We sell spectacles online and need a new model of gold-coloured rimless eyeglasses for adults of medium size.
They ship with clear lenses of no power, which local opticians later exchange for prescription lenses.

1. Volume is 50,000 pairs a year. Factory cost should stay under 9 US dollars a pair, lenses included, case excluded.
2. Overall width is 125 to 155 mm. Temples are 120 to 150 mm long from hinge to end. The ear bears about 100 mm behind the hinge.
3. A complete pair weighs 22 g at most.
4. Lenses are at least 32 mm high, so that progressive prescriptions fit. They must survive a 16 g steel ball dropped from 1.27 m.
5. No fastener may show on the front of the lenses.
6. An optician must be able to change the lenses with hand tools and keep the rest of the frame.
7. Spreading each temple by 10 mm at the ear should take 0.2 to 1 N. After a push of 1 N at the ear, in any direction, the frame must return to shape.
8. The temples stay at whatever angle they are left. Folded, the glasses fit a hard case measuring 155 x 60 x 40 mm inside.
9. The optician fits the nose rests and the ear bends by hand. The nose rests then settle to the slope of the nose by themselves, at least 5 degrees either way.
10. Parts that wear or get lost must come from ordinary opticians' stock.
11. Sweat and daily wiping must not spoil the metal. Nickel release stays within ISO 12870.
12. The maker is a spectacle-frame factory with its own small-metal and lens shops. Its wire bender takes bare wire only, and final assembly is by hand at benches.

The designer's answer:

## What an ear does to a drilled lens

With no rim, every load passes through holes in the lenses. I place the hinge 14 mm behind the bridge's seat, so a 1 N push at the ear acts 114 mm behind the bridge and makes 114 N·mm there. Sideways, this tries to pull the mounts off the lens. Upward, it bends them. These two cases size the front.

Mass decides the lens material. An outline of 53.4 x 38.1 mm covers about 1,570 mm². At 2.4 mm thick, polycarbonate weighs 1,570 x 2.4 x 0.0012 = 4.5 g a lens. Glass would weigh 9.4 g, and a pair would leave only 3 g for the frame. Polycarbonate also suits the ball drop.

## Main choices

| Question | Option | Result |
|---|---|---|
| Lens mount | Screw and nut | Its head shows on the front |
| | Bonded studs | Clean front, but the lens can't be changed with hand tools |
| | **Barbed pins in plastic bushings** | Nothing on the front but the bar; cut off the bushing's head to release |
| Temple | Solid strip, 3.2 x 0.8 | Grips about a third harder, so loads the mounts more; 0.4 g heavier each |
| | Round wire, 1.4 | Gives 7 mm per newton upward |
| | **Two rails, each 1.0 x 0.8** | Soft sideways, about 1 mm per newton upward |
| Hinge | Sprung hinge | Adds a housing, slide and spring a side |
| | **Plain three-lobe hinge** | The rails already give the spring; cheaper |
| Metal of the front | Sintered 316, yield 175 MPa | The pins would bend at about 0.2 N |
| | 420 at 34 HRC, yield about 900 MPa | Little or nothing to spare at 1 N |
| | **420 at 44 HRC, yield about 1,200 MPa** | Bending the pins at 1 N takes two-thirds of it; breaks more easily |

## Pins that hold without a nut

Each mount has two pins 3 mm apart, so the lens can't turn. They enter a bought twin bushing of clear TPU, 1.4 mm outside and 0.8 mm inside. The pin has a 0.9 mm shank and four 1.0 mm barbs with 0.7 mm necks. The barbs swell the plastic against the hole, and the necks take what is pushed aside. The last two barbs lie behind the 2.4 mm lens and swell the bushing's head.

Sideways, the bridge levers about the end of its flat back, 1.0 and 4.0 mm from its pins. The inner pin takes 114 x 4.0 / (4.0² + 1.0²) = 27 N. Four barb faces give 1.6 mm², so the plastic bears 17 MPa.

Upward, each pin takes 57 N·mm. On the 0.9 mm shank, that is 57 / 0.0716 = 800 MPa, ignoring any help from the bar. The ear also lies about 47 mm outside the pins, so the push twists the mount and adds about 47 / 3 = 16 N across each pin. The necks lie deeper, where the plastic has taken part of the moment. A 0.7 mm neck yields at 1,200 x 0.0337 = 40 N·mm, so the plastic must have taken at least 17 by then, which isn't shown yet.

## One lens curve for two directions

The lens front is a sphere of 200 mm radius, with its centre directly behind the bridge's mount. The bridge's four pins can therefore be parallel and still stand square to both lenses. At the end pieces, 44 mm farther out, the surface has turned by asin(44/200) = 12.7°, and those pins turn with it. At least 2.1 mm of lens remains beside each hole.

## Grip from the temple

The temple is spring-hard 301 strip, 68 mm long. The rails start 7 mm behind the hinge, so 1 N at the ear gives 93 N·mm / 0.213 mm³ = 436 MPa, against about 965 MPa. The rails give about 16 mm per newton and lens bending about 6 mm more. Ten millimetres therefore takes about 0.45 N, and less as the mounts give.

## A hinge that stops and stays

The knuckle's 0.77 mm lobe lies in a 0.8 mm slot in the end piece. An M1.4 screw passes through the 0.6 mm upper lobe and threads into the 1.6 mm lower one. Tightening it springs the thin lobe down onto the knuckle, which gives the friction.

The temple's front end butts on the end piece to stop opening. The knuckle's peg fills a slot in the temple with 0.025 mm at each end. At about 2.85 mm from the axis, this is only 0.5° of error.

## Nose and ear adjustment

A 1.0 mm wire arm carries each pad box, and pliers can bend it. Bought screw-on pads hang on M1.2 screws. The lug has 0.2 mm above and below it at the box's mouth, 1.4 mm from the screw, so the pad can rock about 7.5° either way.

Behind the ear, a 1.4 mm wire core bends through 45° at a 33 mm radius. Since the bender takes only bare wire, the core is bent first and a straight acetate tip is pushed on warm.

## Making 50,000 pairs

| Pieces | Material | Process | What it asks of the shape |
|---|---|---|---|
| Lenses | Polycarbonate | Injection moulded, hard coated, drilled | Even thickness; holes square to the surface |
| Bridge, end pieces, knuckles | Stainless 420 | Metal injection moulded, sawn and tapped, then hardened to about 44 HRC | Barbs on the parting line; hinge slot open to a 10 mm saw; knuckle lobe ground |
| Temple blocks, pad boxes | Stainless 316 | Metal injection moulded, drilled | Walls of 0.5 mm or more |
| Temples | Spring steel 301 | Pierced and blanked | Rails wider than the strip is thick |
| Pad arms, tip cores | Stainless 304 | Cut and bent wire | One bend each |

Bushings, pads with their cores, tips and both screws are bought trade parts.

## Heat first, gold next, plastic last

1. Weld the pad arms to the bridge's studs, then the boxes to the arms.
2. Laser weld the knuckle and block to each temple, and the core to the block.
3. Polish and gold plate these groups and the end pieces, then bake them overnight at about 190 °C. This drives out the hydrogen from plating, which can crack hard 420.
4. Push the tips on warm, with a drop of glue.
5. Put two bushings in each lens, press the lenses onto the bridge, and press on the end pieces.
6. Fit the temples and hinge screws, then the pads and their screws.

## Check against the brief

| Need | Verdict |
|---|---|
| Volume; cost | Volume met: moulds, a die and the bender suit 50,000 a year. Cost not costed, which needs quotes before release; plain hinges, bought wearing parts, butt-welded arms and stainless steel serve it |
| Width, temple length | Met: 138.6 mm at the temple blocks; 136 mm |
| Mass | Met: 19 g |
| Lens height; ball drop | Met: 38.1 mm; to be tested |
| Clean front | Met; the clear bushing heads show slightly through the lens |
| Lens exchange | Met for lenses about 2.4 mm thick at the holes. Missed for thicker ones, which need a recess behind so that the barbs reach the bushing's head. Before release, opticians must be offered a guided hand cutter for it, whose guide and width have to be worked out and tried on steep lenses, and which adds some cost |
| Spread force | To be tested; estimate 0.25 to 0.45 N |
| Return after 1 N | To be tested. The rails have margin. Pushed upward, the pins reach 800 of about 1,200 MPa from bending alone, and the twist adds to it; the twist's share, the necks and the hinge's lobes must still be worked out. The lobes, with little or none to spare at 34 HRC, gain a third in yield. At 44 HRC, pins and welds break more easily, so the parts are baked after plating, and must pass the 1 N and peel tests at that hardness before release |
| Temples stay put | To be tested; set by the screw |
| Case | Met: about 136 x 45 x 32 mm folded |
| Hand fitting; pad rock | Met: wire arms and cores bend; 7.5° |
| Stock spares | Met for pads, screws, tips and bushings |
| Sweat, nickel | To be tested. 420 resists sweat less than 304, so it relies on its gold, whose thickness and underlayer must be set first |
| Maker's limits | Met: bare wire is bent; assembly is by hand |

The model doesn't yet include the hand cutter.

Some weak spots stay open, to be settled before release:

- Creep of the bushings is untested. If the mounts work loose under a long, warm load, they need a stiffer plastic.
- Welds on hardened 420 can be brittle and need a peel test, and tempering after welding if they fail it.
- The pad arms are butt welded, with no socket. They get one if the welds crack when pliers bend the arms.
- The hinge has no washer. One must be added if repeated folding wears the friction away.
- The first temple folded rests its tip on the far lens. Unless a rub test spares the coating, the hinge needs an earlier stop.
- The lenses lean only 2°. The optician can add a little by bending the tip cores down, but the hardened end pieces may crack if bent. The buyer must be asked whether 2° will do for progressives; more has to be moulded into the end pieces.

design.py (build123d, millimetres) builds the pieces and their assembly, and ends with product, the parts list, where each made piece names the folder of its shop programs. Its other words: bodies: what moves as one, the first standing still; joins: how the copies of a body hold; joints: a tree, each at 0 in the pose drawn; stops: copies that meet at the end of a range; order: each copy with the way it comes from, and how far; show: about six seconds of the product at work; yearly: how many are made in a year; spec: the ratings, loads, sizes and flows of such a product.

FILE: design.py
"""Three-piece rimless eyeglasses with compression mounts and twin-rail temples."""
from math import asin, cos, degrees, radians, sin, sqrt, tan

from build123d import *


# Frame axes: x from the middle of the nose, y back from the bridge's seat, z up from the temples' centre line.
# Places are those of the wearer's left side (+x); the right side mirrors them.
WIDTH = 136
REST_TILT, REST_LIFT = 3.15, 23.55

# Lens
LENS_R, LENS_T, SAFETY_BEVEL = 200, 2.4, 0.2  # base 3 meniscus of no power, bevelled toward the face
LENS_X, LENS_Z = 35, -4.6  # middle of the lens
LENS_OUTLINE = [(1.2, -19.2), (-11.1, -16.8), (-20.4, -10.6), (-24.3, -3.2), (-26.6, 3.9), (-26.2, 8.8), (-21.2, 13.1), (-13.2, 16.6),
                (0, 18.9), (11.9, 16.7), (20.1, 12.8), (25.8, 7.9), (26.6, 1.4), (25.3, -4.9), (21.6, -9.9), (11.9, -16.8)]

# Compression mount, for standard 1.4 x 0.8 twin bushings
HOLE_D, HOLE_PITCH, HOLE_CHAMFER_D = 1.4, 3, 1.6
PIN_D, PIN_SHANK, PIN_ROOT, PIN_TIP_D = 0.9, 0.8, 0.1, 0.6  # plain shank on a flared root, where it is bent most
BARB_D, NECK_D = 1, 0.7  # the necks take the plastic that the barbs push aside
BARB_START, BARB_PITCH, BARBS = 1.6, 0.5, 4  # the last two swell the bushing's head behind the lens
BUSH_D, BUSH_BORE = 1.4, 0.8  # before the pins go in; the tubes are trimmed flush with the lens
BUSH_HEAD_D, BUSH_WEB, BUSH_HEAD_T = 2.1, 1.8, 1.4

# Bridge
BRIDGE_L, BRIDGE_H, BRIDGE_T, BRIDGE_Z = 31.5, 1.7, 2.1, 2.4
ARCH_SPAN, ARCH_RISE, ARCH_H = 22, 1.7, 1.5
BRIDGE_SEAT_X = 13
BAR_END_R, BAR_FRONT_R, BAR_BACK_R = 0.7, 0.6, 0.25

# End piece
END_EDGE_R, END_CORNER_R, END_INNER_R = 0.45, 2.5, 2
END_SEAT_X, END_OVERHANG = 57, 3.4  # middle of the pins; from there to the bar's inner end
END_H, END_T, FLARE_L = 2.2, 1.7, 5  # it flares to the temple's height

# Hinge
HINGE_X, HINGE_Y, BARREL_D = 64.7, 14, 2.8  # distance behind the bridge's seat
UPPER_LOBE, MIDDLE_LOBE, LOWER_LOBE, LOBE_PLAY = 0.6, 0.8, 1.6, 0.03  # sawn slot, ground lobe; the screw springs the upper lobe down
FORK_L, SAW_D = 3, 10  # the saw that cuts the slot clears the pins
FOOT_L, FOOT_T, FOOT_SETBACK = 5, 0.9, 0.1
PEG_AT, PEG_L = 2.2, 2.4  # the knuckle's peg in its slot in the temple sets the open stop
FOLD = 86.3  # the tip then meets the far lens

# Temple
TEMPLE_L, TEMPLE_T = 68, 0.8  # 136 long with block and tip
RAIL, WINDOW_W, TEMPLE_CORNER_R = 1, 1.2, 0.4
WINDOW_START, POST_AT, POST_L = 7, 18.5, 3
BLOCK_W, BLOCK_H, BLOCK_L, BLOCK_R = 2.2, 3.5, 4.5, 0.4
COLLAR_AT, COLLAR_W, COLLAR_L, COLLAR_R = (-0.4, 5.5), 3.4, 1.8, 1.2
TONGUE_L, TONGUE_PROUD = 1.6, 0.4  # it fills the window's end, between the rails
TEMPLE_SEAT, CORE_SEAT = 2.8, 2  # depths in the block
WELD_PLAY, WELD_CHAMFER_D = 0.05, 1.9  # play in the laser-welded joints; the chamfer takes the core's seam

# Tip: a straight, the bend over the ear and the drop, in a plane that toes in and leans inward
TIP_LEAD, TIP_R, TIP_BEND, TIP_DROP, TIP_TOE, TIP_LEAN = 10, 33, 45, 29.5, 14, 11
TIP_NOSE = 4.5
TIP_SECTIONS = [(3.5, 3.4), (3.5, 3.4), (3.6, 3.4), (3.8, 3.5), (4.2, 3.7), (4.7, 3.9),
                (5.3, 4.1), (6, 4.3), (6.7, 4.4), (7.3, 4.5), (7.5, 4.5)]  # width and thickness at even steps
CORE_D, CORE_SHORT, CORE_CHAMFER = 1.4, 9, 0.3  # for standard slip-on tips
TIP_BORE, BORE_SPARE = 1.45, 0.5  # a slip fit, deeper than the core reaches

# Pad arm, box and pad
ARM_D, ARM_X, ARM_Z, STUD_D, STUD_L = 1, 6.4, 3, 1.2, 0.4  # it starts on a stud behind the bridge, clear of the lens
ARM_BACK, ARM_DIP, ARM_SPLAY = 8.6, 10, 5  # from there it runs back, down and outward
ARM_DROP, ARM_R = 7.2, 2
PAD_SLANT, PAD_SPLAY, PAD_ROCK = 22, 15, 7.5
BOX_H, BOX_MOUTH, BOX_BACK, BOX_CORNER_R, BOX_EDGE_R = 3.7, 1.4, 1.9, 1.4, 0.45
BOX_FRONT_WALL, BOX_REAR_WALL, BOX_WALL, POCKET_W = 1.2, 0.5, 0.5, 1.3  # for standard screw-on pads
LUG_W, LUG_T, LUG_HOLE = 2.3, 1.1, 1.4
PAD_L, PAD_W, PAD_T, PAD_EDGE_R, PAD_STANDOFF = 16, 7, 2, 0.9, 2
PLATE_L, PLATE_W, PLATE_T = 13.5, 4.5, 1  # buried in the pad
KEY_D, KEY_PITCHES = 1, (6.5, 11)  # two pairs of holes, seen through the silicone

# Standard spectacle screws, M1.4 and M1.2
HINGE_SCREW = dict(d=1.4, pitch=0.3, length=3, head=2, high=0.8, slot=0.35, clear=1.5, grams=0.046)
PAD_SCREW = dict(d=1.2, pitch=0.25, length=3, head=1.8, high=0.7, slot=0.3, clear=1.3, grams=0.033)

# Worked-out sizes and places
SPHERE_CENTRE = Vector(BRIDGE_SEAT_X, LENS_R, BRIDGE_Z)
WRAP = degrees(asin((END_SEAT_X - BRIDGE_SEAT_X) / LENS_R))
FORK_TOP, FORK_BOTTOM = MIDDLE_LOBE / 2 + UPPER_LOBE, -MIDDLE_LOBE / 2 - LOWER_LOBE
SLOT_FLOOR, SOLE = WIDTH / 2 - END_T - HINGE_X, WIDTH / 2 - TEMPLE_T - HINGE_X  # from the hinge's axis
SAW_END = (SLOT_FLOOR - SAW_D / 2, -BARREL_D / 2)
TEMPLE_X, TEMPLE_H = (WIDTH - TEMPLE_T) / 2, 2 * RAIL + WINDOW_W
SLOTS = [(PEG_AT - PEG_L / 2, PEG_AT + PEG_L / 2), (WINDOW_START, POST_AT), (POST_AT + POST_L, TEMPLE_L - TEMPLE_SEAT + TONGUE_L)]
TIP_L = TIP_LEAD + TIP_R * radians(TIP_BEND) + TIP_DROP
BOX_FRONT, BOX_REAR = -POCKET_W / 2 - BOX_FRONT_WALL, POCKET_W / 2 + BOX_REAR_WALL
PLATE_BACK = PAD_STANDOFF + (PAD_T - PLATE_T) / 2


def lens_front(x, z):
    return Vector(x, LENS_R - sqrt(LENS_R**2 - (x - BRIDGE_SEAT_X) ** 2 - (z - BRIDGE_Z) ** 2), z)


LENS_AXIS = (lens_front(LENS_X, LENS_Z) - SPHERE_CENTRE).normalized()
LENS_AT = Plane(lens_front(LENS_X, LENS_Z), x_dir=Vector(0, 0, 1).cross(LENS_AXIS), z_dir=LENS_AXIS).location
BRIDGE_SEAT = Pos(BRIDGE_SEAT_X, 0, BRIDGE_Z)
END_SEAT = Pos(lens_front(END_SEAT_X, 0)) * Rot(0, 0, WRAP)
HINGE_AT = Pos(HINGE_X, HINGE_Y)
END_PINS = HINGE_AT.inverse() * END_SEAT
TEMPLE_AT = Pos(TEMPLE_X, HINGE_Y) * Rot(0, 90, 0)
BLOCK_AT = Pos(TEMPLE_X, HINGE_Y + TEMPLE_L - TEMPLE_SEAT)
COLLAR_FACE = Pos(*COLLAR_AT) * Rot(0, 0, TIP_TOE)
TIP_AT = BLOCK_AT * COLLAR_FACE * Rot(0, 90 + TIP_LEAN, 0)
ARM_AT = Pos(ARM_X, 0, ARM_Z) * Rot(0, 90 - PAD_SLANT, 0) * Rot(ARM_SPLAY, 0, -ARM_DIP) * Pos(0, STUD_L)
ARM_FOOT = Pos(0, ARM_BACK) * Rot(0, 0, ARM_DIP) * Pos(ARM_DROP, 0)
PAD_AT = ARM_AT * ARM_FOOT * Rot(0, -90, 0) * Rot(0, 0, ARM_SPLAY - PAD_SPLAY) * Pos(0, 0, -BOX_H / 2)
LENS_HOLES = [LENS_AT.inverse() * seat * Pos(way * HOLE_PITCH / 2, 0) * Rot(90, 0, 0)
              for seat in (BRIDGE_SEAT, END_SEAT) for way in (-1, 1)]


def mirrored(place, turn_over="z"):
    """The same place on the right side, for a piece that is mirrored or symmetric along that axis of its own."""
    plane = Plane(place)
    origin, x, z = (Vector(-v.X, v.Y, v.Z) for v in (plane.origin, plane.x_dir, plane.z_dir))
    return (Plane(origin, x, -z) if turn_over == "z" else Plane(origin, -x, z)).location


def both(place):
    return [place, mirrored(place)]


def lens_outline():
    with BuildLine() as outline:
        Spline(*LENS_OUTLINE, periodic=True)
    return outline.edge()


def meniscus(outline):
    """A shell of even thickness within an outline; its front touches z = 0 from below."""
    with BuildPart() as shell:
        with Locations((0, 0, -LENS_R)):
            Sphere(LENS_R, rotation=(90, 0, 0))
            Sphere(LENS_R - LENS_T, rotation=(90, 0, 0), mode=Mode.SUBTRACT)
        with BuildSketch():
            make_face(outline)
        extrude(amount=4 * LENS_T, both=True, mode=Mode.INTERSECT)
    return shell.part


def make_left_lens():
    with BuildPart() as lens:
        add(meniscus(lens_outline()))
        chamfer(lens.edges().filter_by(lambda e: e.is_closed).sort_by(Axis.Z)[0], SAFETY_BEVEL)
        with Locations(*LENS_HOLES, *(hole * Pos(0, 0, -LENS_T) * Rot(180, 0, 0) for hole in LENS_HOLES)):
            CounterSinkHole(HOLE_D / 2, HOLE_CHAMFER_D / 2, depth=LENS_T, counter_sink_angle=90)
    return lens.part


def make_right_lens():
    return make_left_lens().mirror(Plane.YZ)


def barbed_pins():
    """Two pins along y from the back of a bar; each barb has a ramp toward the tip."""
    necks = [BARB_START + k * BARB_PITCH for k in range(BARBS)]
    tip = necks[-1] + BARB_PITCH
    with BuildPart() as pin:
        with BuildSketch(Plane.ZY):
            Polygon((0, 0), (PIN_D / 2 + PIN_ROOT, 0), (PIN_D / 2, PIN_ROOT), (PIN_D / 2, PIN_SHANK),
                    *((d / 2, y) for y in necks for d in (NECK_D, BARB_D)), (PIN_TIP_D / 2, tip), (0, tip), align=None)
        revolve(axis=Axis.Y)
    return [pin.part.moved(Pos(way * HOLE_PITCH / 2, 0)) for way in (-1, 1)]


def arch(z, rise, reach):
    """A line of the bridge from end to end: straight, an S of two equal arcs up to the crown, and down again."""
    foot, knee = ARCH_SPAN / 2, ARCH_SPAN / 4
    with BuildLine() as line:
        Line((reach, z), (foot, z))
        TangentArc((foot, z), (knee, z + rise / 2), tangent=(-1, 0))
        mirror(about=Plane.YZ)
        ThreePointArc((knee, z + rise / 2), (0, z + rise), (-knee, z + rise / 2))
    return line.edges()


def make_bridge():
    """An arched bar with a pair of pins behind each end, and a stud for each pad arm."""
    end, thinning = BRIDGE_L / 2, (BRIDGE_H - ARCH_H) / 2
    with BuildPart() as bridge:
        with BuildSketch(Plane.XZ) as face:
            with BuildLine():
                for way in (-1, 1):
                    add(arch(way * BRIDGE_H / 2, ARCH_RISE - way * thinning, end))
                    Line((way * end, -BRIDGE_H / 2), (way * end, BRIDGE_H / 2))
            make_face()
            fillet([v for v in face.vertices() if abs(v.X) > ARCH_SPAN / 2 + 1], BAR_END_R)
        extrude(amount=BRIDGE_T, dir=(0, -1, 0))
        fillet(bridge.faces().sort_by(Axis.Y)[0].edges(), BAR_FRONT_R)
        fillet(bridge.faces().sort_by(Axis.Y)[-1].edges(), BAR_BACK_R)
        with Locations((BRIDGE_SEAT_X, 0), (-BRIDGE_SEAT_X, 0)):
            add(barbed_pins())
        with Locations(*(Pos(0, 0, -BRIDGE_Z) * arm * Rot(90, 0, 0) for arm in both(ARM_AT))):
            Cylinder(STUD_D / 2, 2 * STUD_L, align=(Align.CENTER, Align.CENTER, Align.MIN))
    return bridge.part


def make_end_piece_blank():
    """Origin on the hinge's axis. The bar lies on the lens, turns back and ends in the temple's stop."""
    outer, inner = SLOT_FLOOR + END_T, SLOT_FLOOR
    back, front = ((END_PINS * Pos(-END_OVERHANG, y)).position for y in (0, -END_T))
    corner = lambda start, x: (x, start.Y + (x - start.X) * tan(radians(WRAP)))
    with BuildPart() as piece:
        with BuildSketch() as plan:
            Polygon(front, corner(front, outer), (outer, 0), (inner, 0), corner(back, inner), back, align=None)
            fillet(plan.vertices().sort_by_distance(corner(front, outer))[0], END_CORNER_R)
            fillet(plan.vertices().sort_by_distance(corner(back, inner))[0], END_INNER_R)
            fillet(plan.vertices().sort_by_distance(front)[0], BAR_END_R)
        extrude(amount=TEMPLE_H, both=True)
        with BuildSketch(Plane.YZ):
            with BuildLine():
                Polyline((2 * front.Y, 0), (2 * front.Y, END_H / 2), (-FLARE_L, END_H / 2))
                TangentArc((-FLARE_L, END_H / 2), (0, TEMPLE_H / 2), tangent=(1, 0))
                Line((0, TEMPLE_H / 2), (0, 0))
                mirror(about=Plane.XZ)
            make_face()
        extrude(amount=2 * front.X, both=True, mode=Mode.INTERSECT)
        long_edges = piece.edges().filter_by(Axis.Z, reverse=True).filter_by(Axis.X, reverse=True)
        fillet(long_edges, END_EDGE_R)
        with BuildSketch(Plane.XY.offset(FORK_BOTTOM)) as fork:
            Polygon((0, 0), (0, -BARREL_D / 2), (inner, -FORK_L), (inner + END_T / 2, -FORK_L), (inner + END_T / 2, 0), align=None)
            Circle(BARREL_D / 2)
        extrude(amount=FORK_TOP - FORK_BOTTOM)
        with Locations(END_PINS):
            add(barbed_pins())
    return piece.part


def make_left_end_piece():
    with BuildPart() as piece:
        add(make_end_piece_blank())
        with BuildSketch(), Locations(SAW_END):  # the slot frees the lobes, so that the screw can draw them together
            Circle(SAW_D / 2)
            Rectangle(SAW_D, BARREL_D, align=(Align.CENTER, Align.MIN))
        extrude(amount=MIDDLE_LOBE / 2, both=True, mode=Mode.SUBTRACT)
        Hole(HINGE_SCREW["d"] / 2)  # tapped M1.4 in the lower lobe
        with Locations((0, 0, FORK_TOP)):
            Hole(HINGE_SCREW["clear"] / 2, FORK_TOP)
    return piece.part


def make_right_end_piece():
    return make_left_end_piece().mirror(Plane.YZ)


def make_bushing():
    """Two tubes along y, through the lens, joined by a head behind it."""
    with BuildPart() as bushing:
        with BuildSketch(Plane.XZ.offset(-LENS_T)):
            Rectangle(HOLE_PITCH, BUSH_WEB)
            with GridLocations(HOLE_PITCH, 0, 2, 1):
                Circle(BUSH_HEAD_D / 2)
        extrude(amount=-BUSH_HEAD_T)
        with BuildSketch(Plane.XZ), GridLocations(HOLE_PITCH, 0, 2, 1):
            Circle(BUSH_D / 2)
        extrude(amount=-LENS_T)
        with Locations(Plane.XZ), GridLocations(HOLE_PITCH, 0, 2, 1):
            Hole(BUSH_BORE / 2)
    return bushing.part


def make_knuckle_blank(stock=0):
    """The hinge's middle lobe, on a foot that lies on the temple's inner face; its peg fills the temple's slot."""
    with BuildPart() as knuckle:
        with BuildSketch() as foot:
            with Locations((SOLE, FOOT_SETBACK)):
                Rectangle(FOOT_T, FOOT_L, align=(Align.MAX, Align.MIN))
            fillet(foot.vertices().group_by(Axis.Y)[-1].sort_by(Axis.X)[0], FOOT_T / 2)
        extrude(amount=END_H / 2, both=True)
        with BuildSketch():
            Polygon((0, FOOT_SETBACK), (SOLE, FOOT_SETBACK), (SOLE, BARREL_D), (SOLE - FOOT_T, BARREL_D), (0, BARREL_D / 2), align=None)
            Circle(BARREL_D / 2)
        extrude(amount=(MIDDLE_LOBE - LOBE_PLAY) / 2 + stock, both=True)
        with BuildSketch(Plane.YZ.offset(SOLE)), Locations((PEG_AT, 0)):
            SlotOverall(PEG_L - WELD_PLAY, WINDOW_W - WELD_PLAY)
        extrude(amount=TEMPLE_T)
    return knuckle.part


def make_knuckle():
    with BuildPart() as knuckle:
        add(make_knuckle_blank())
        Hole(HINGE_SCREW["clear"] / 2)
    return knuckle.part


def make_temple():
    """A flat strip along y, with a slot for the knuckle's peg; two windows leave the rails and the post between them."""
    with BuildPart() as temple:
        with BuildSketch():
            RectangleRounded(TEMPLE_H, TEMPLE_L, TEMPLE_CORNER_R, align=(Align.CENTER, Align.MIN))
            for start, end in SLOTS:
                with Locations((0, (start + end) / 2)):
                    SlotOverall(end - start, WINDOW_W, rotation=90, mode=Mode.SUBTRACT)
        extrude(amount=TEMPLE_T / 2, both=True)
    return temple.part


def make_temple_block_blank():
    """The temple's end lies in a rebate, round a tongue; the collar behind faces the tip."""
    with BuildPart() as block:
        Box(BLOCK_W, BLOCK_L, BLOCK_H, align=(Align.CENTER, Align.MIN, Align.CENTER))
        fillet(block.edges() - block.edges().group_by(Axis.Y)[-1], BLOCK_R)
        with BuildSketch(Plane(COLLAR_FACE * Rot(90, 0, 0))):
            RectangleRounded(COLLAR_W, BLOCK_H, COLLAR_R)
        extrude(amount=COLLAR_L)
        with Locations((TEMPLE_T / 2, 0)):
            Box(BLOCK_W, 2 * TEMPLE_SEAT, 2 * BLOCK_H, align=(Align.MAX, Align.CENTER, Align.CENTER), mode=Mode.SUBTRACT)
        with BuildSketch(Plane.YZ.offset(TEMPLE_T / 2)), Locations((TONGUE_L / 2, 0)):
            SlotOverall(TONGUE_L - WELD_PLAY, WINDOW_W - WELD_PLAY)
        extrude(amount=-TEMPLE_T - TONGUE_PROUD)
    return block.part


def make_temple_block():
    with BuildPart() as block:
        add(make_temple_block_blank())
        with Locations(COLLAR_FACE * Rot(-90, 0, 0)):
            CounterSinkHole((CORE_D + WELD_PLAY) / 2, WELD_CHAMFER_D / 2, CORE_SEAT, counter_sink_angle=90)
    return block.part


def tip_path(start, end):
    """The tip's centre line between two lengths from the collar."""
    with BuildLine() as path:
        lead = Line((0, start), (0, TIP_LEAD))
        bend = JernArc(lead @ 1, lead % 1, TIP_R, -TIP_BEND)
        PolarLine(bend @ 1, end - TIP_LEAD - bend.length, direction=bend % 1)
    return path.wire()


def core_rod(d, end):
    with BuildPart() as rod:
        with BuildSketch(Plane.ZX.offset(-CORE_SEAT)):
            Circle(d / 2)
        sweep(path=tip_path(-CORE_SEAT, end))
        chamfer(rod.faces().filter_by(GeomType.PLANE).edges(), CORE_CHAMFER)
    return rod.part


def make_tip_core():
    return core_rod(CORE_D, TIP_L - CORE_SHORT)


def make_tip():
    """A slip-on sleeve: an oval neck that grows into a paddle. It is sold straight, and takes the core's bend when warm."""
    path = tip_path(0, TIP_L - TIP_NOSE)
    steps = [k / (len(TIP_SECTIONS) - 1) for k in range(len(TIP_SECTIONS))]
    planes = [Plane(path @ step, x_dir=(0, 0, 1), z_dir=path % step) for step in steps]
    width, thick = TIP_SECTIONS[-1]
    nose = [(planes[-1].offset(TIP_NOSE * sin(a)), (width * cos(a), thick * cos(a))) for a in map(radians, range(0, 85, 12))]
    with BuildPart() as tip:
        for sections in (zip(planes, TIP_SECTIONS), nose):
            for plane, (width, thick) in sections:
                with BuildSketch(plane):
                    Ellipse(thick / 2, width / 2)
            loft()
        add(core_rod(TIP_BORE, TIP_L - CORE_SHORT + BORE_SPARE), mode=Mode.SUBTRACT)
    return tip.part


def make_pad_arm():
    with BuildPart() as arm:
        with BuildLine():
            FilletPolyline((0, 0), (0, ARM_BACK), ARM_FOOT.position, radius=ARM_R)
        with BuildSketch(Plane.ZX):
            Circle(ARM_D / 2)
        sweep()
    return arm.part


def pad_pocket(length):
    with BuildPart() as pocket:
        with BuildSketch(Plane.XZ), Locations((BOX_BACK - BOX_WALL, 0)):
            RectangleRounded(length, BOX_H - 2 * BOX_WALL, BOX_CORNER_R - BOX_WALL, align=(Align.MAX, Align.CENTER))
        extrude(amount=POCKET_W / 2, both=True)
    return pocket.part


def make_pad_box_blank():
    """Origin on the screw's axis (y); the pocket opens toward the nose (-x)."""
    with BuildPart() as box:
        with BuildSketch(Plane.XZ.offset(-BOX_REAR)) as side:
            with Locations((-BOX_MOUTH, 0)):
                Rectangle(BOX_MOUTH + BOX_BACK, BOX_H, align=(Align.MIN, Align.CENTER))
            fillet(side.vertices().group_by(Axis.X)[-1], BOX_CORNER_R)
        extrude(amount=BOX_REAR - BOX_FRONT)
        fillet([e for e in box.edges().filter_by(Plane.XZ) if e.center().X > 0.1 - BOX_MOUTH], BOX_EDGE_R)
        add(pad_pocket(2 * BOX_H), mode=Mode.SUBTRACT)
    return box.part


def make_pad_box():
    with BuildPart() as box:
        add(make_pad_box_blank())
        with Locations(Plane.ZX.offset(BOX_REAR)):
            Hole(PAD_SCREW["d"] / 2)  # tapped M1.2 in the front wall
            Hole(PAD_SCREW["clear"] / 2, BOX_REAR)
    return box.part


def make_pad_core():
    """A plate, pierced so that the silicone on its two faces joins, and the lug that hangs on the screw."""
    with BuildPart() as core:
        with BuildSketch(Plane.YZ.offset(-PLATE_BACK)):
            Ellipse(PLATE_L / 2, PLATE_W / 2, rotation=90)
            for pitch in KEY_PITCHES:
                with GridLocations(0, pitch, 1, 2):
                    Circle(KEY_D / 2, mode=Mode.SUBTRACT)
        extrude(amount=-PLATE_T)
        with BuildSketch(Plane.XZ):
            Rectangle(PLATE_BACK, LUG_W, align=(Align.MAX, Align.CENTER))
            Circle(LUG_W / 2)
            Circle(LUG_HOLE / 2, mode=Mode.SUBTRACT)
        extrude(amount=LUG_T / 2, both=True)
    return core.part

def make_nose_pad():
    with BuildPart() as pad:
        with BuildSketch(Plane.YZ.offset(-PAD_STANDOFF)):
            Ellipse(PAD_L / 2, PAD_W / 2, rotation=90)
        extrude(amount=-PAD_T)
        fillet(pad.edges().filter_by(GeomType.ELLIPSE), PAD_EDGE_R)
        add(make_pad_core(), mode=Mode.SUBTRACT)
    return pad.part

def spectacle_screw(d, pitch, length, head, high, slot, **_):
    with BuildPart() as screw:
        Cylinder(head / 2, high, align=(Align.CENTER, Align.CENTER, Align.MIN))
        fillet(screw.edges().group_by(Axis.Z)[-1], high * 0.6)
        with Locations((0, 0, high)):
            Box(2 * head, slot, high, mode=Mode.SUBTRACT)
        Cylinder(d / 2, length, align=(Align.CENTER, Align.CENTER, Align.MAX))
        chamfer(screw.edges().group_by(Axis.Z)[0], pitch * 0.6)
    return screw.part


def make_hinge_screw():
    return spectacle_screw(**HINGE_SCREW)


def make_pad_screw():
    return spectacle_screw(**PAD_SCREW)


POSE = Pos(0, 0, REST_LIFT) * Rot(REST_TILT, 0, 0)

if __name__ == "__main__":
    bushing, knuckle, temple, block = make_bushing(), make_knuckle(), make_temple(), make_temple_block()
    tip_core, tip, hinge_screw = make_tip_core(), make_tip(), make_hinge_screw()
    arm, box, pad_core, pad, pad_screw = make_pad_arm(), make_pad_box(), make_pad_core(), make_nose_pad(), make_pad_screw()
    assembly = Compound(children=[
        POSE * Pos(0, 0, BRIDGE_Z) * make_bridge(),  # Bridge-1
        POSE * LENS_AT * make_left_lens(),  # Left lens-1
        POSE * mirrored(LENS_AT, "x") * make_right_lens(),  # Right lens-1
        *[POSE * place * bushing for place in both(BRIDGE_SEAT) + both(END_SEAT)],  # Bushing
        POSE * HINGE_AT * make_left_end_piece(),  # Left end piece-1
        POSE * mirrored(HINGE_AT, "x") * make_right_end_piece(),  # Right end piece-1
        *[POSE * Pos(x, HINGE_Y, FORK_TOP) * hinge_screw for x in (HINGE_X, -HINGE_X)],  # Hinge screw
        *[POSE * place * knuckle for place in both(HINGE_AT)],  # Knuckle
        *[POSE * place * temple for place in both(TEMPLE_AT)],  # Temple
        *[POSE * place * block for place in both(BLOCK_AT)],  # Temple block
        *[POSE * place * tip_core for place in both(TIP_AT)],  # Tip core
        *[POSE * place * tip for place in both(TIP_AT)],  # Tip
        *[POSE * place * arm for place in both(ARM_AT)],  # Pad arm
        *[POSE * place * box for place in both(PAD_AT)],  # Pad box
        *[POSE * place * pad_core for place in both(PAD_AT)],  # Pad core
        *[POSE * place * pad for place in both(PAD_AT)],  # Nose pad
        *[POSE * place * Pos(0, BOX_REAR) * Rot(-90, 0, 0) * pad_screw for place in both(PAD_AT)],  # Pad screw
    ])


def point(place):
    return list((POSE * place).position)


def heading(place, *direction):
    return list((POSE * place * Pos(*direction)).position - (POSE * place).position)


def screw_entry(d, pitch, length, head, grams, **_):
    return {"bought": f"spectacle screw M{d} x {length}, head {head}, slotted, stainless", "material": "stainless steel 304",
            "finish": "stainless steel", "grams": grams,
            "threads": [{"male": True, "d": d, "pitch": pitch, "from": [0, 0, 0], "to": [0, 0, -length]}]}


def made(name, material, finish):
    return {name: {"folder": name.lower().replace(" ", "_"), "material": material, "finish": finish}}


FRAME = Pos()
SIDES = [("Left", 1, 1), ("Right", 2, -1)]  # name, copy number, sign of x
UP, BACK = heading(FRAME, 0, 0, 1), heading(FRAME, 0, 1, 0)
GRIP, EAR_REACH = 1, 100  # newtons of a temple on the head at most; from the hinge to the ear
PIN_CLEAR = BARB_START + BARBS * BARB_PITCH + 0.2  # a lens is then off the bridge's pins
pieces = {"Hinge screw": screw_entry(**HINGE_SCREW), "Pad screw": screw_entry(**PAD_SCREW)}
for name in ("Bridge", "Left end piece", "Right end piece", "Knuckle"):
    pieces |= made(name, "stainless steel 420", "gold")
for name in ("Temple block", "Pad box"):
    pieces |= made(name, "stainless steel 316", "gold")
for name, material in (("Temple", "stainless spring steel 301"), ("Tip core", "stainless steel 304"), ("Pad arm", "stainless steel 304")):
    pieces |= made(name, material, "gold")
for name in ("Left lens", "Right lens"):
    pieces |= made(name, "PC", "clear")  # hard coated
pieces["Tip"] = {"bought": f"slip-on temple tip, {TIP_L:.0f} long, bore {TIP_BORE}, frosted acetate",
                 "material": "acetate", "finish": "#ebe8f1 translucent frosted plastic", "grams": 1.2}
pieces["Bushing"] = {"bought": f"twin compression bushing for rimless spectacles, {BUSH_D} x {BUSH_BORE}, clear, 55 Shore D",
                     "material": "TPU", "finish": "clear", "grams": 0.02}
for name, material, grams in (("Pad core", "PA6", 0.06), ("Nose pad", "silicone", 0.13)):
    pieces[name] = {"bought": f"screw-on nose pad {PAD_L} x {PAD_W}, silicone on a clear core", "material": material, "finish": "clear", "grams": grams}

bodies, joins, joints, stops, loads = {"front": ["Bridge-1"]}, [], [], [], []
welding, temples, glazing, fitting = [{"put": ["Bridge-1"]}], [], [], []
for side, n, sign in SIDES:
    lens, end, swing, rock = f"{side} lens-1", f"{side} end piece-1", f"{side.lower()} temple", f"{side.lower()} pad"
    hinge, seat, tip_at, pad_at = (both(place)[n - 1] for place in (HINGE_AT, END_SEAT, TIP_AT, PAD_AT))
    bodies[swing] = [f"{piece}-{n}" for piece in ("Knuckle", "Temple", "Temple block", "Tip core", "Tip")]
    bodies[rock] = [f"Pad core-{n}", f"Nose pad-{n}"]
    joins += [[f"Bushing-{n}", lens, "press"], [f"Bushing-{n + 2}", lens, "press"],  # thumb-tight until the pins swell them
              ["Bridge-1", f"Bushing-{n}", "press"], [end, f"Bushing-{n + 2}", "press"],  # barbed
              [f"Pad arm-{n}", "Bridge-1", "weld"], [f"Pad box-{n}", f"Pad arm-{n}", "weld"],  # resistance butt welds; the stud keeps the heat off the bar
              [f"Tip core-{n}", f"Temple block-{n}", "weld"],  # a flush laser seam, in a jig that sets the lean
              [f"Knuckle-{n}", f"Temple-{n}", "weld"], [f"Temple block-{n}", f"Temple-{n}", "weld"],  # laser spots along the strip, which keeps its temper
              [f"Hinge screw-{n}", end, "glue"], [f"Pad screw-{n}", f"Pad box-{n}", "glue"],  # low-strength thread lock, which can be undone
              [f"Tip-{n}", f"Tip core-{n}", "glue"]]  # a drop at the collar, which lets go when warm; the bend keeps the tip from turning
    # The hinge screw sets the friction: it draws the end piece's lobes onto the oiled knuckle. The glasses are folded in the hand.
    # The nose turns the pad, which also wobbles a little across its screw
    joints += [{"name": swing, "type": "hinge", "on": "front", "moves": swing, "at": point(hinge), "axis": heading(hinge, 0, 0, 1),
                "range": [0, FOLD], "holds_by": [end, f"Knuckle-{n}"], "lifted": True},
               {"name": rock, "type": "hinge", "on": "front", "moves": rock, "at": point(pad_at), "axis": heading(pad_at, 0, sign, 0),
                "range": [-PAD_ROCK, PAD_ROCK], "holds_by": "load"}]
    stops += [{"joint": swing, "at": 0, "between": [f"Temple-{n}", end]},
              {"joint": swing, "at": FOLD, "between": [f"Tip-{n}", f"{SIDES[2 - n][0]} lens-1"]},
              *({"joint": rock, "at": at, "between": [f"Pad core-{n}", f"Pad box-{n}"]} for at in (-PAD_ROCK, PAD_ROCK))]
    loads += [{"joint": swing, "newton_metres": GRIP * EAR_REACH / 1000},
              {"on": f"Tip-{n}", "newtons": GRIP, "way": [sign, 0, 0], "at": point(tip_at * Pos(tip_path(0, TIP_L) @ 0.5))},
              {"on": f"Nose pad-{n}", "newtons": GRIP, "way": heading(pad_at, 1, 0, 0)}]
    welding += [{"put": [f"Pad arm-{n}"], "from": BACK, "travel": 10},
                {"put": [f"Pad box-{n}"], "from": heading(pad_at, 0, 0, -sign), "travel": 10}]
    temples += [{"group": swing, "steps": [
        {"put": [f"Temple-{n}"]},
        {"put": [f"Knuckle-{n}"], "from": [-sign, 0, 0], "travel": 10},
        {"put": [f"Temple block-{n}"], "from": [sign, 0, 0], "travel": 10},
        {"put": [f"Tip core-{n}"], "from": heading(tip_at, 0, 1, 0), "travel": 10},
        {"put": [f"Tip-{n}"], "along": f"Tip core-{n}"}]}]  # pushed on warm after plating; the core is bent beforehand
    glazing += [{"group": f"{side} lens", "steps": [
        {"put": [lens]},
        {"put": [f"Bushing-{n}"], "from": BACK, "travel": 10},
        {"put": [f"Bushing-{n + 2}"], "from": heading(seat, 0, 1, 0), "travel": 10}]},
        {"put": [f"@{side} lens"], "path": [heading(FRAME, 0, PIN_CLEAR, 0), heading(FRAME, 20 * sign, 0, 0)]},
        {"put": [end], "from": heading(seat, 0, -1, 0), "travel": 20}]
    fitting += [{"put": [f"@{swing}"], "from": BACK, "travel": 10},
                {"put": [f"Hinge screw-{n}"], "from": UP, "travel": 10},
                {"put": [f"Pad core-{n}", f"Nose pad-{n}"], "path": [heading(pad_at, -3, 0, 0), heading(FRAME, 0, 20, 0)]},
                {"put": [f"Pad screw-{n}"], "from": heading(pad_at, 0, 1, 0), "travel": 10}]

product = {
    "name": "Rimless eyeglasses", "yearly": 50000, "pieces": pieces,
    "bodies": bodies, "joins": joins, "joints": joints, "stops": stops,
    "spec": {"size": [139, 140, 38], "grams": 19, "loads": loads},
    "order": welding + temples + glazing + fitting,
    "show": [{"move": {"left temple": FOLD}, "seconds": 1.3}, {"move": {"right temple": FOLD - 5}, "seconds": 1.3},
             {"move": {"right temple": 0}, "seconds": 1.2}, {"move": {"left temple": 0}, "seconds": 1.2},
             {"move": {"left pad": PAD_ROCK, "right pad": -PAD_ROCK}, "seconds": 0.5}, {"move": {"left pad": 0, "right pad": 0}, "seconds": 0.5}],
}
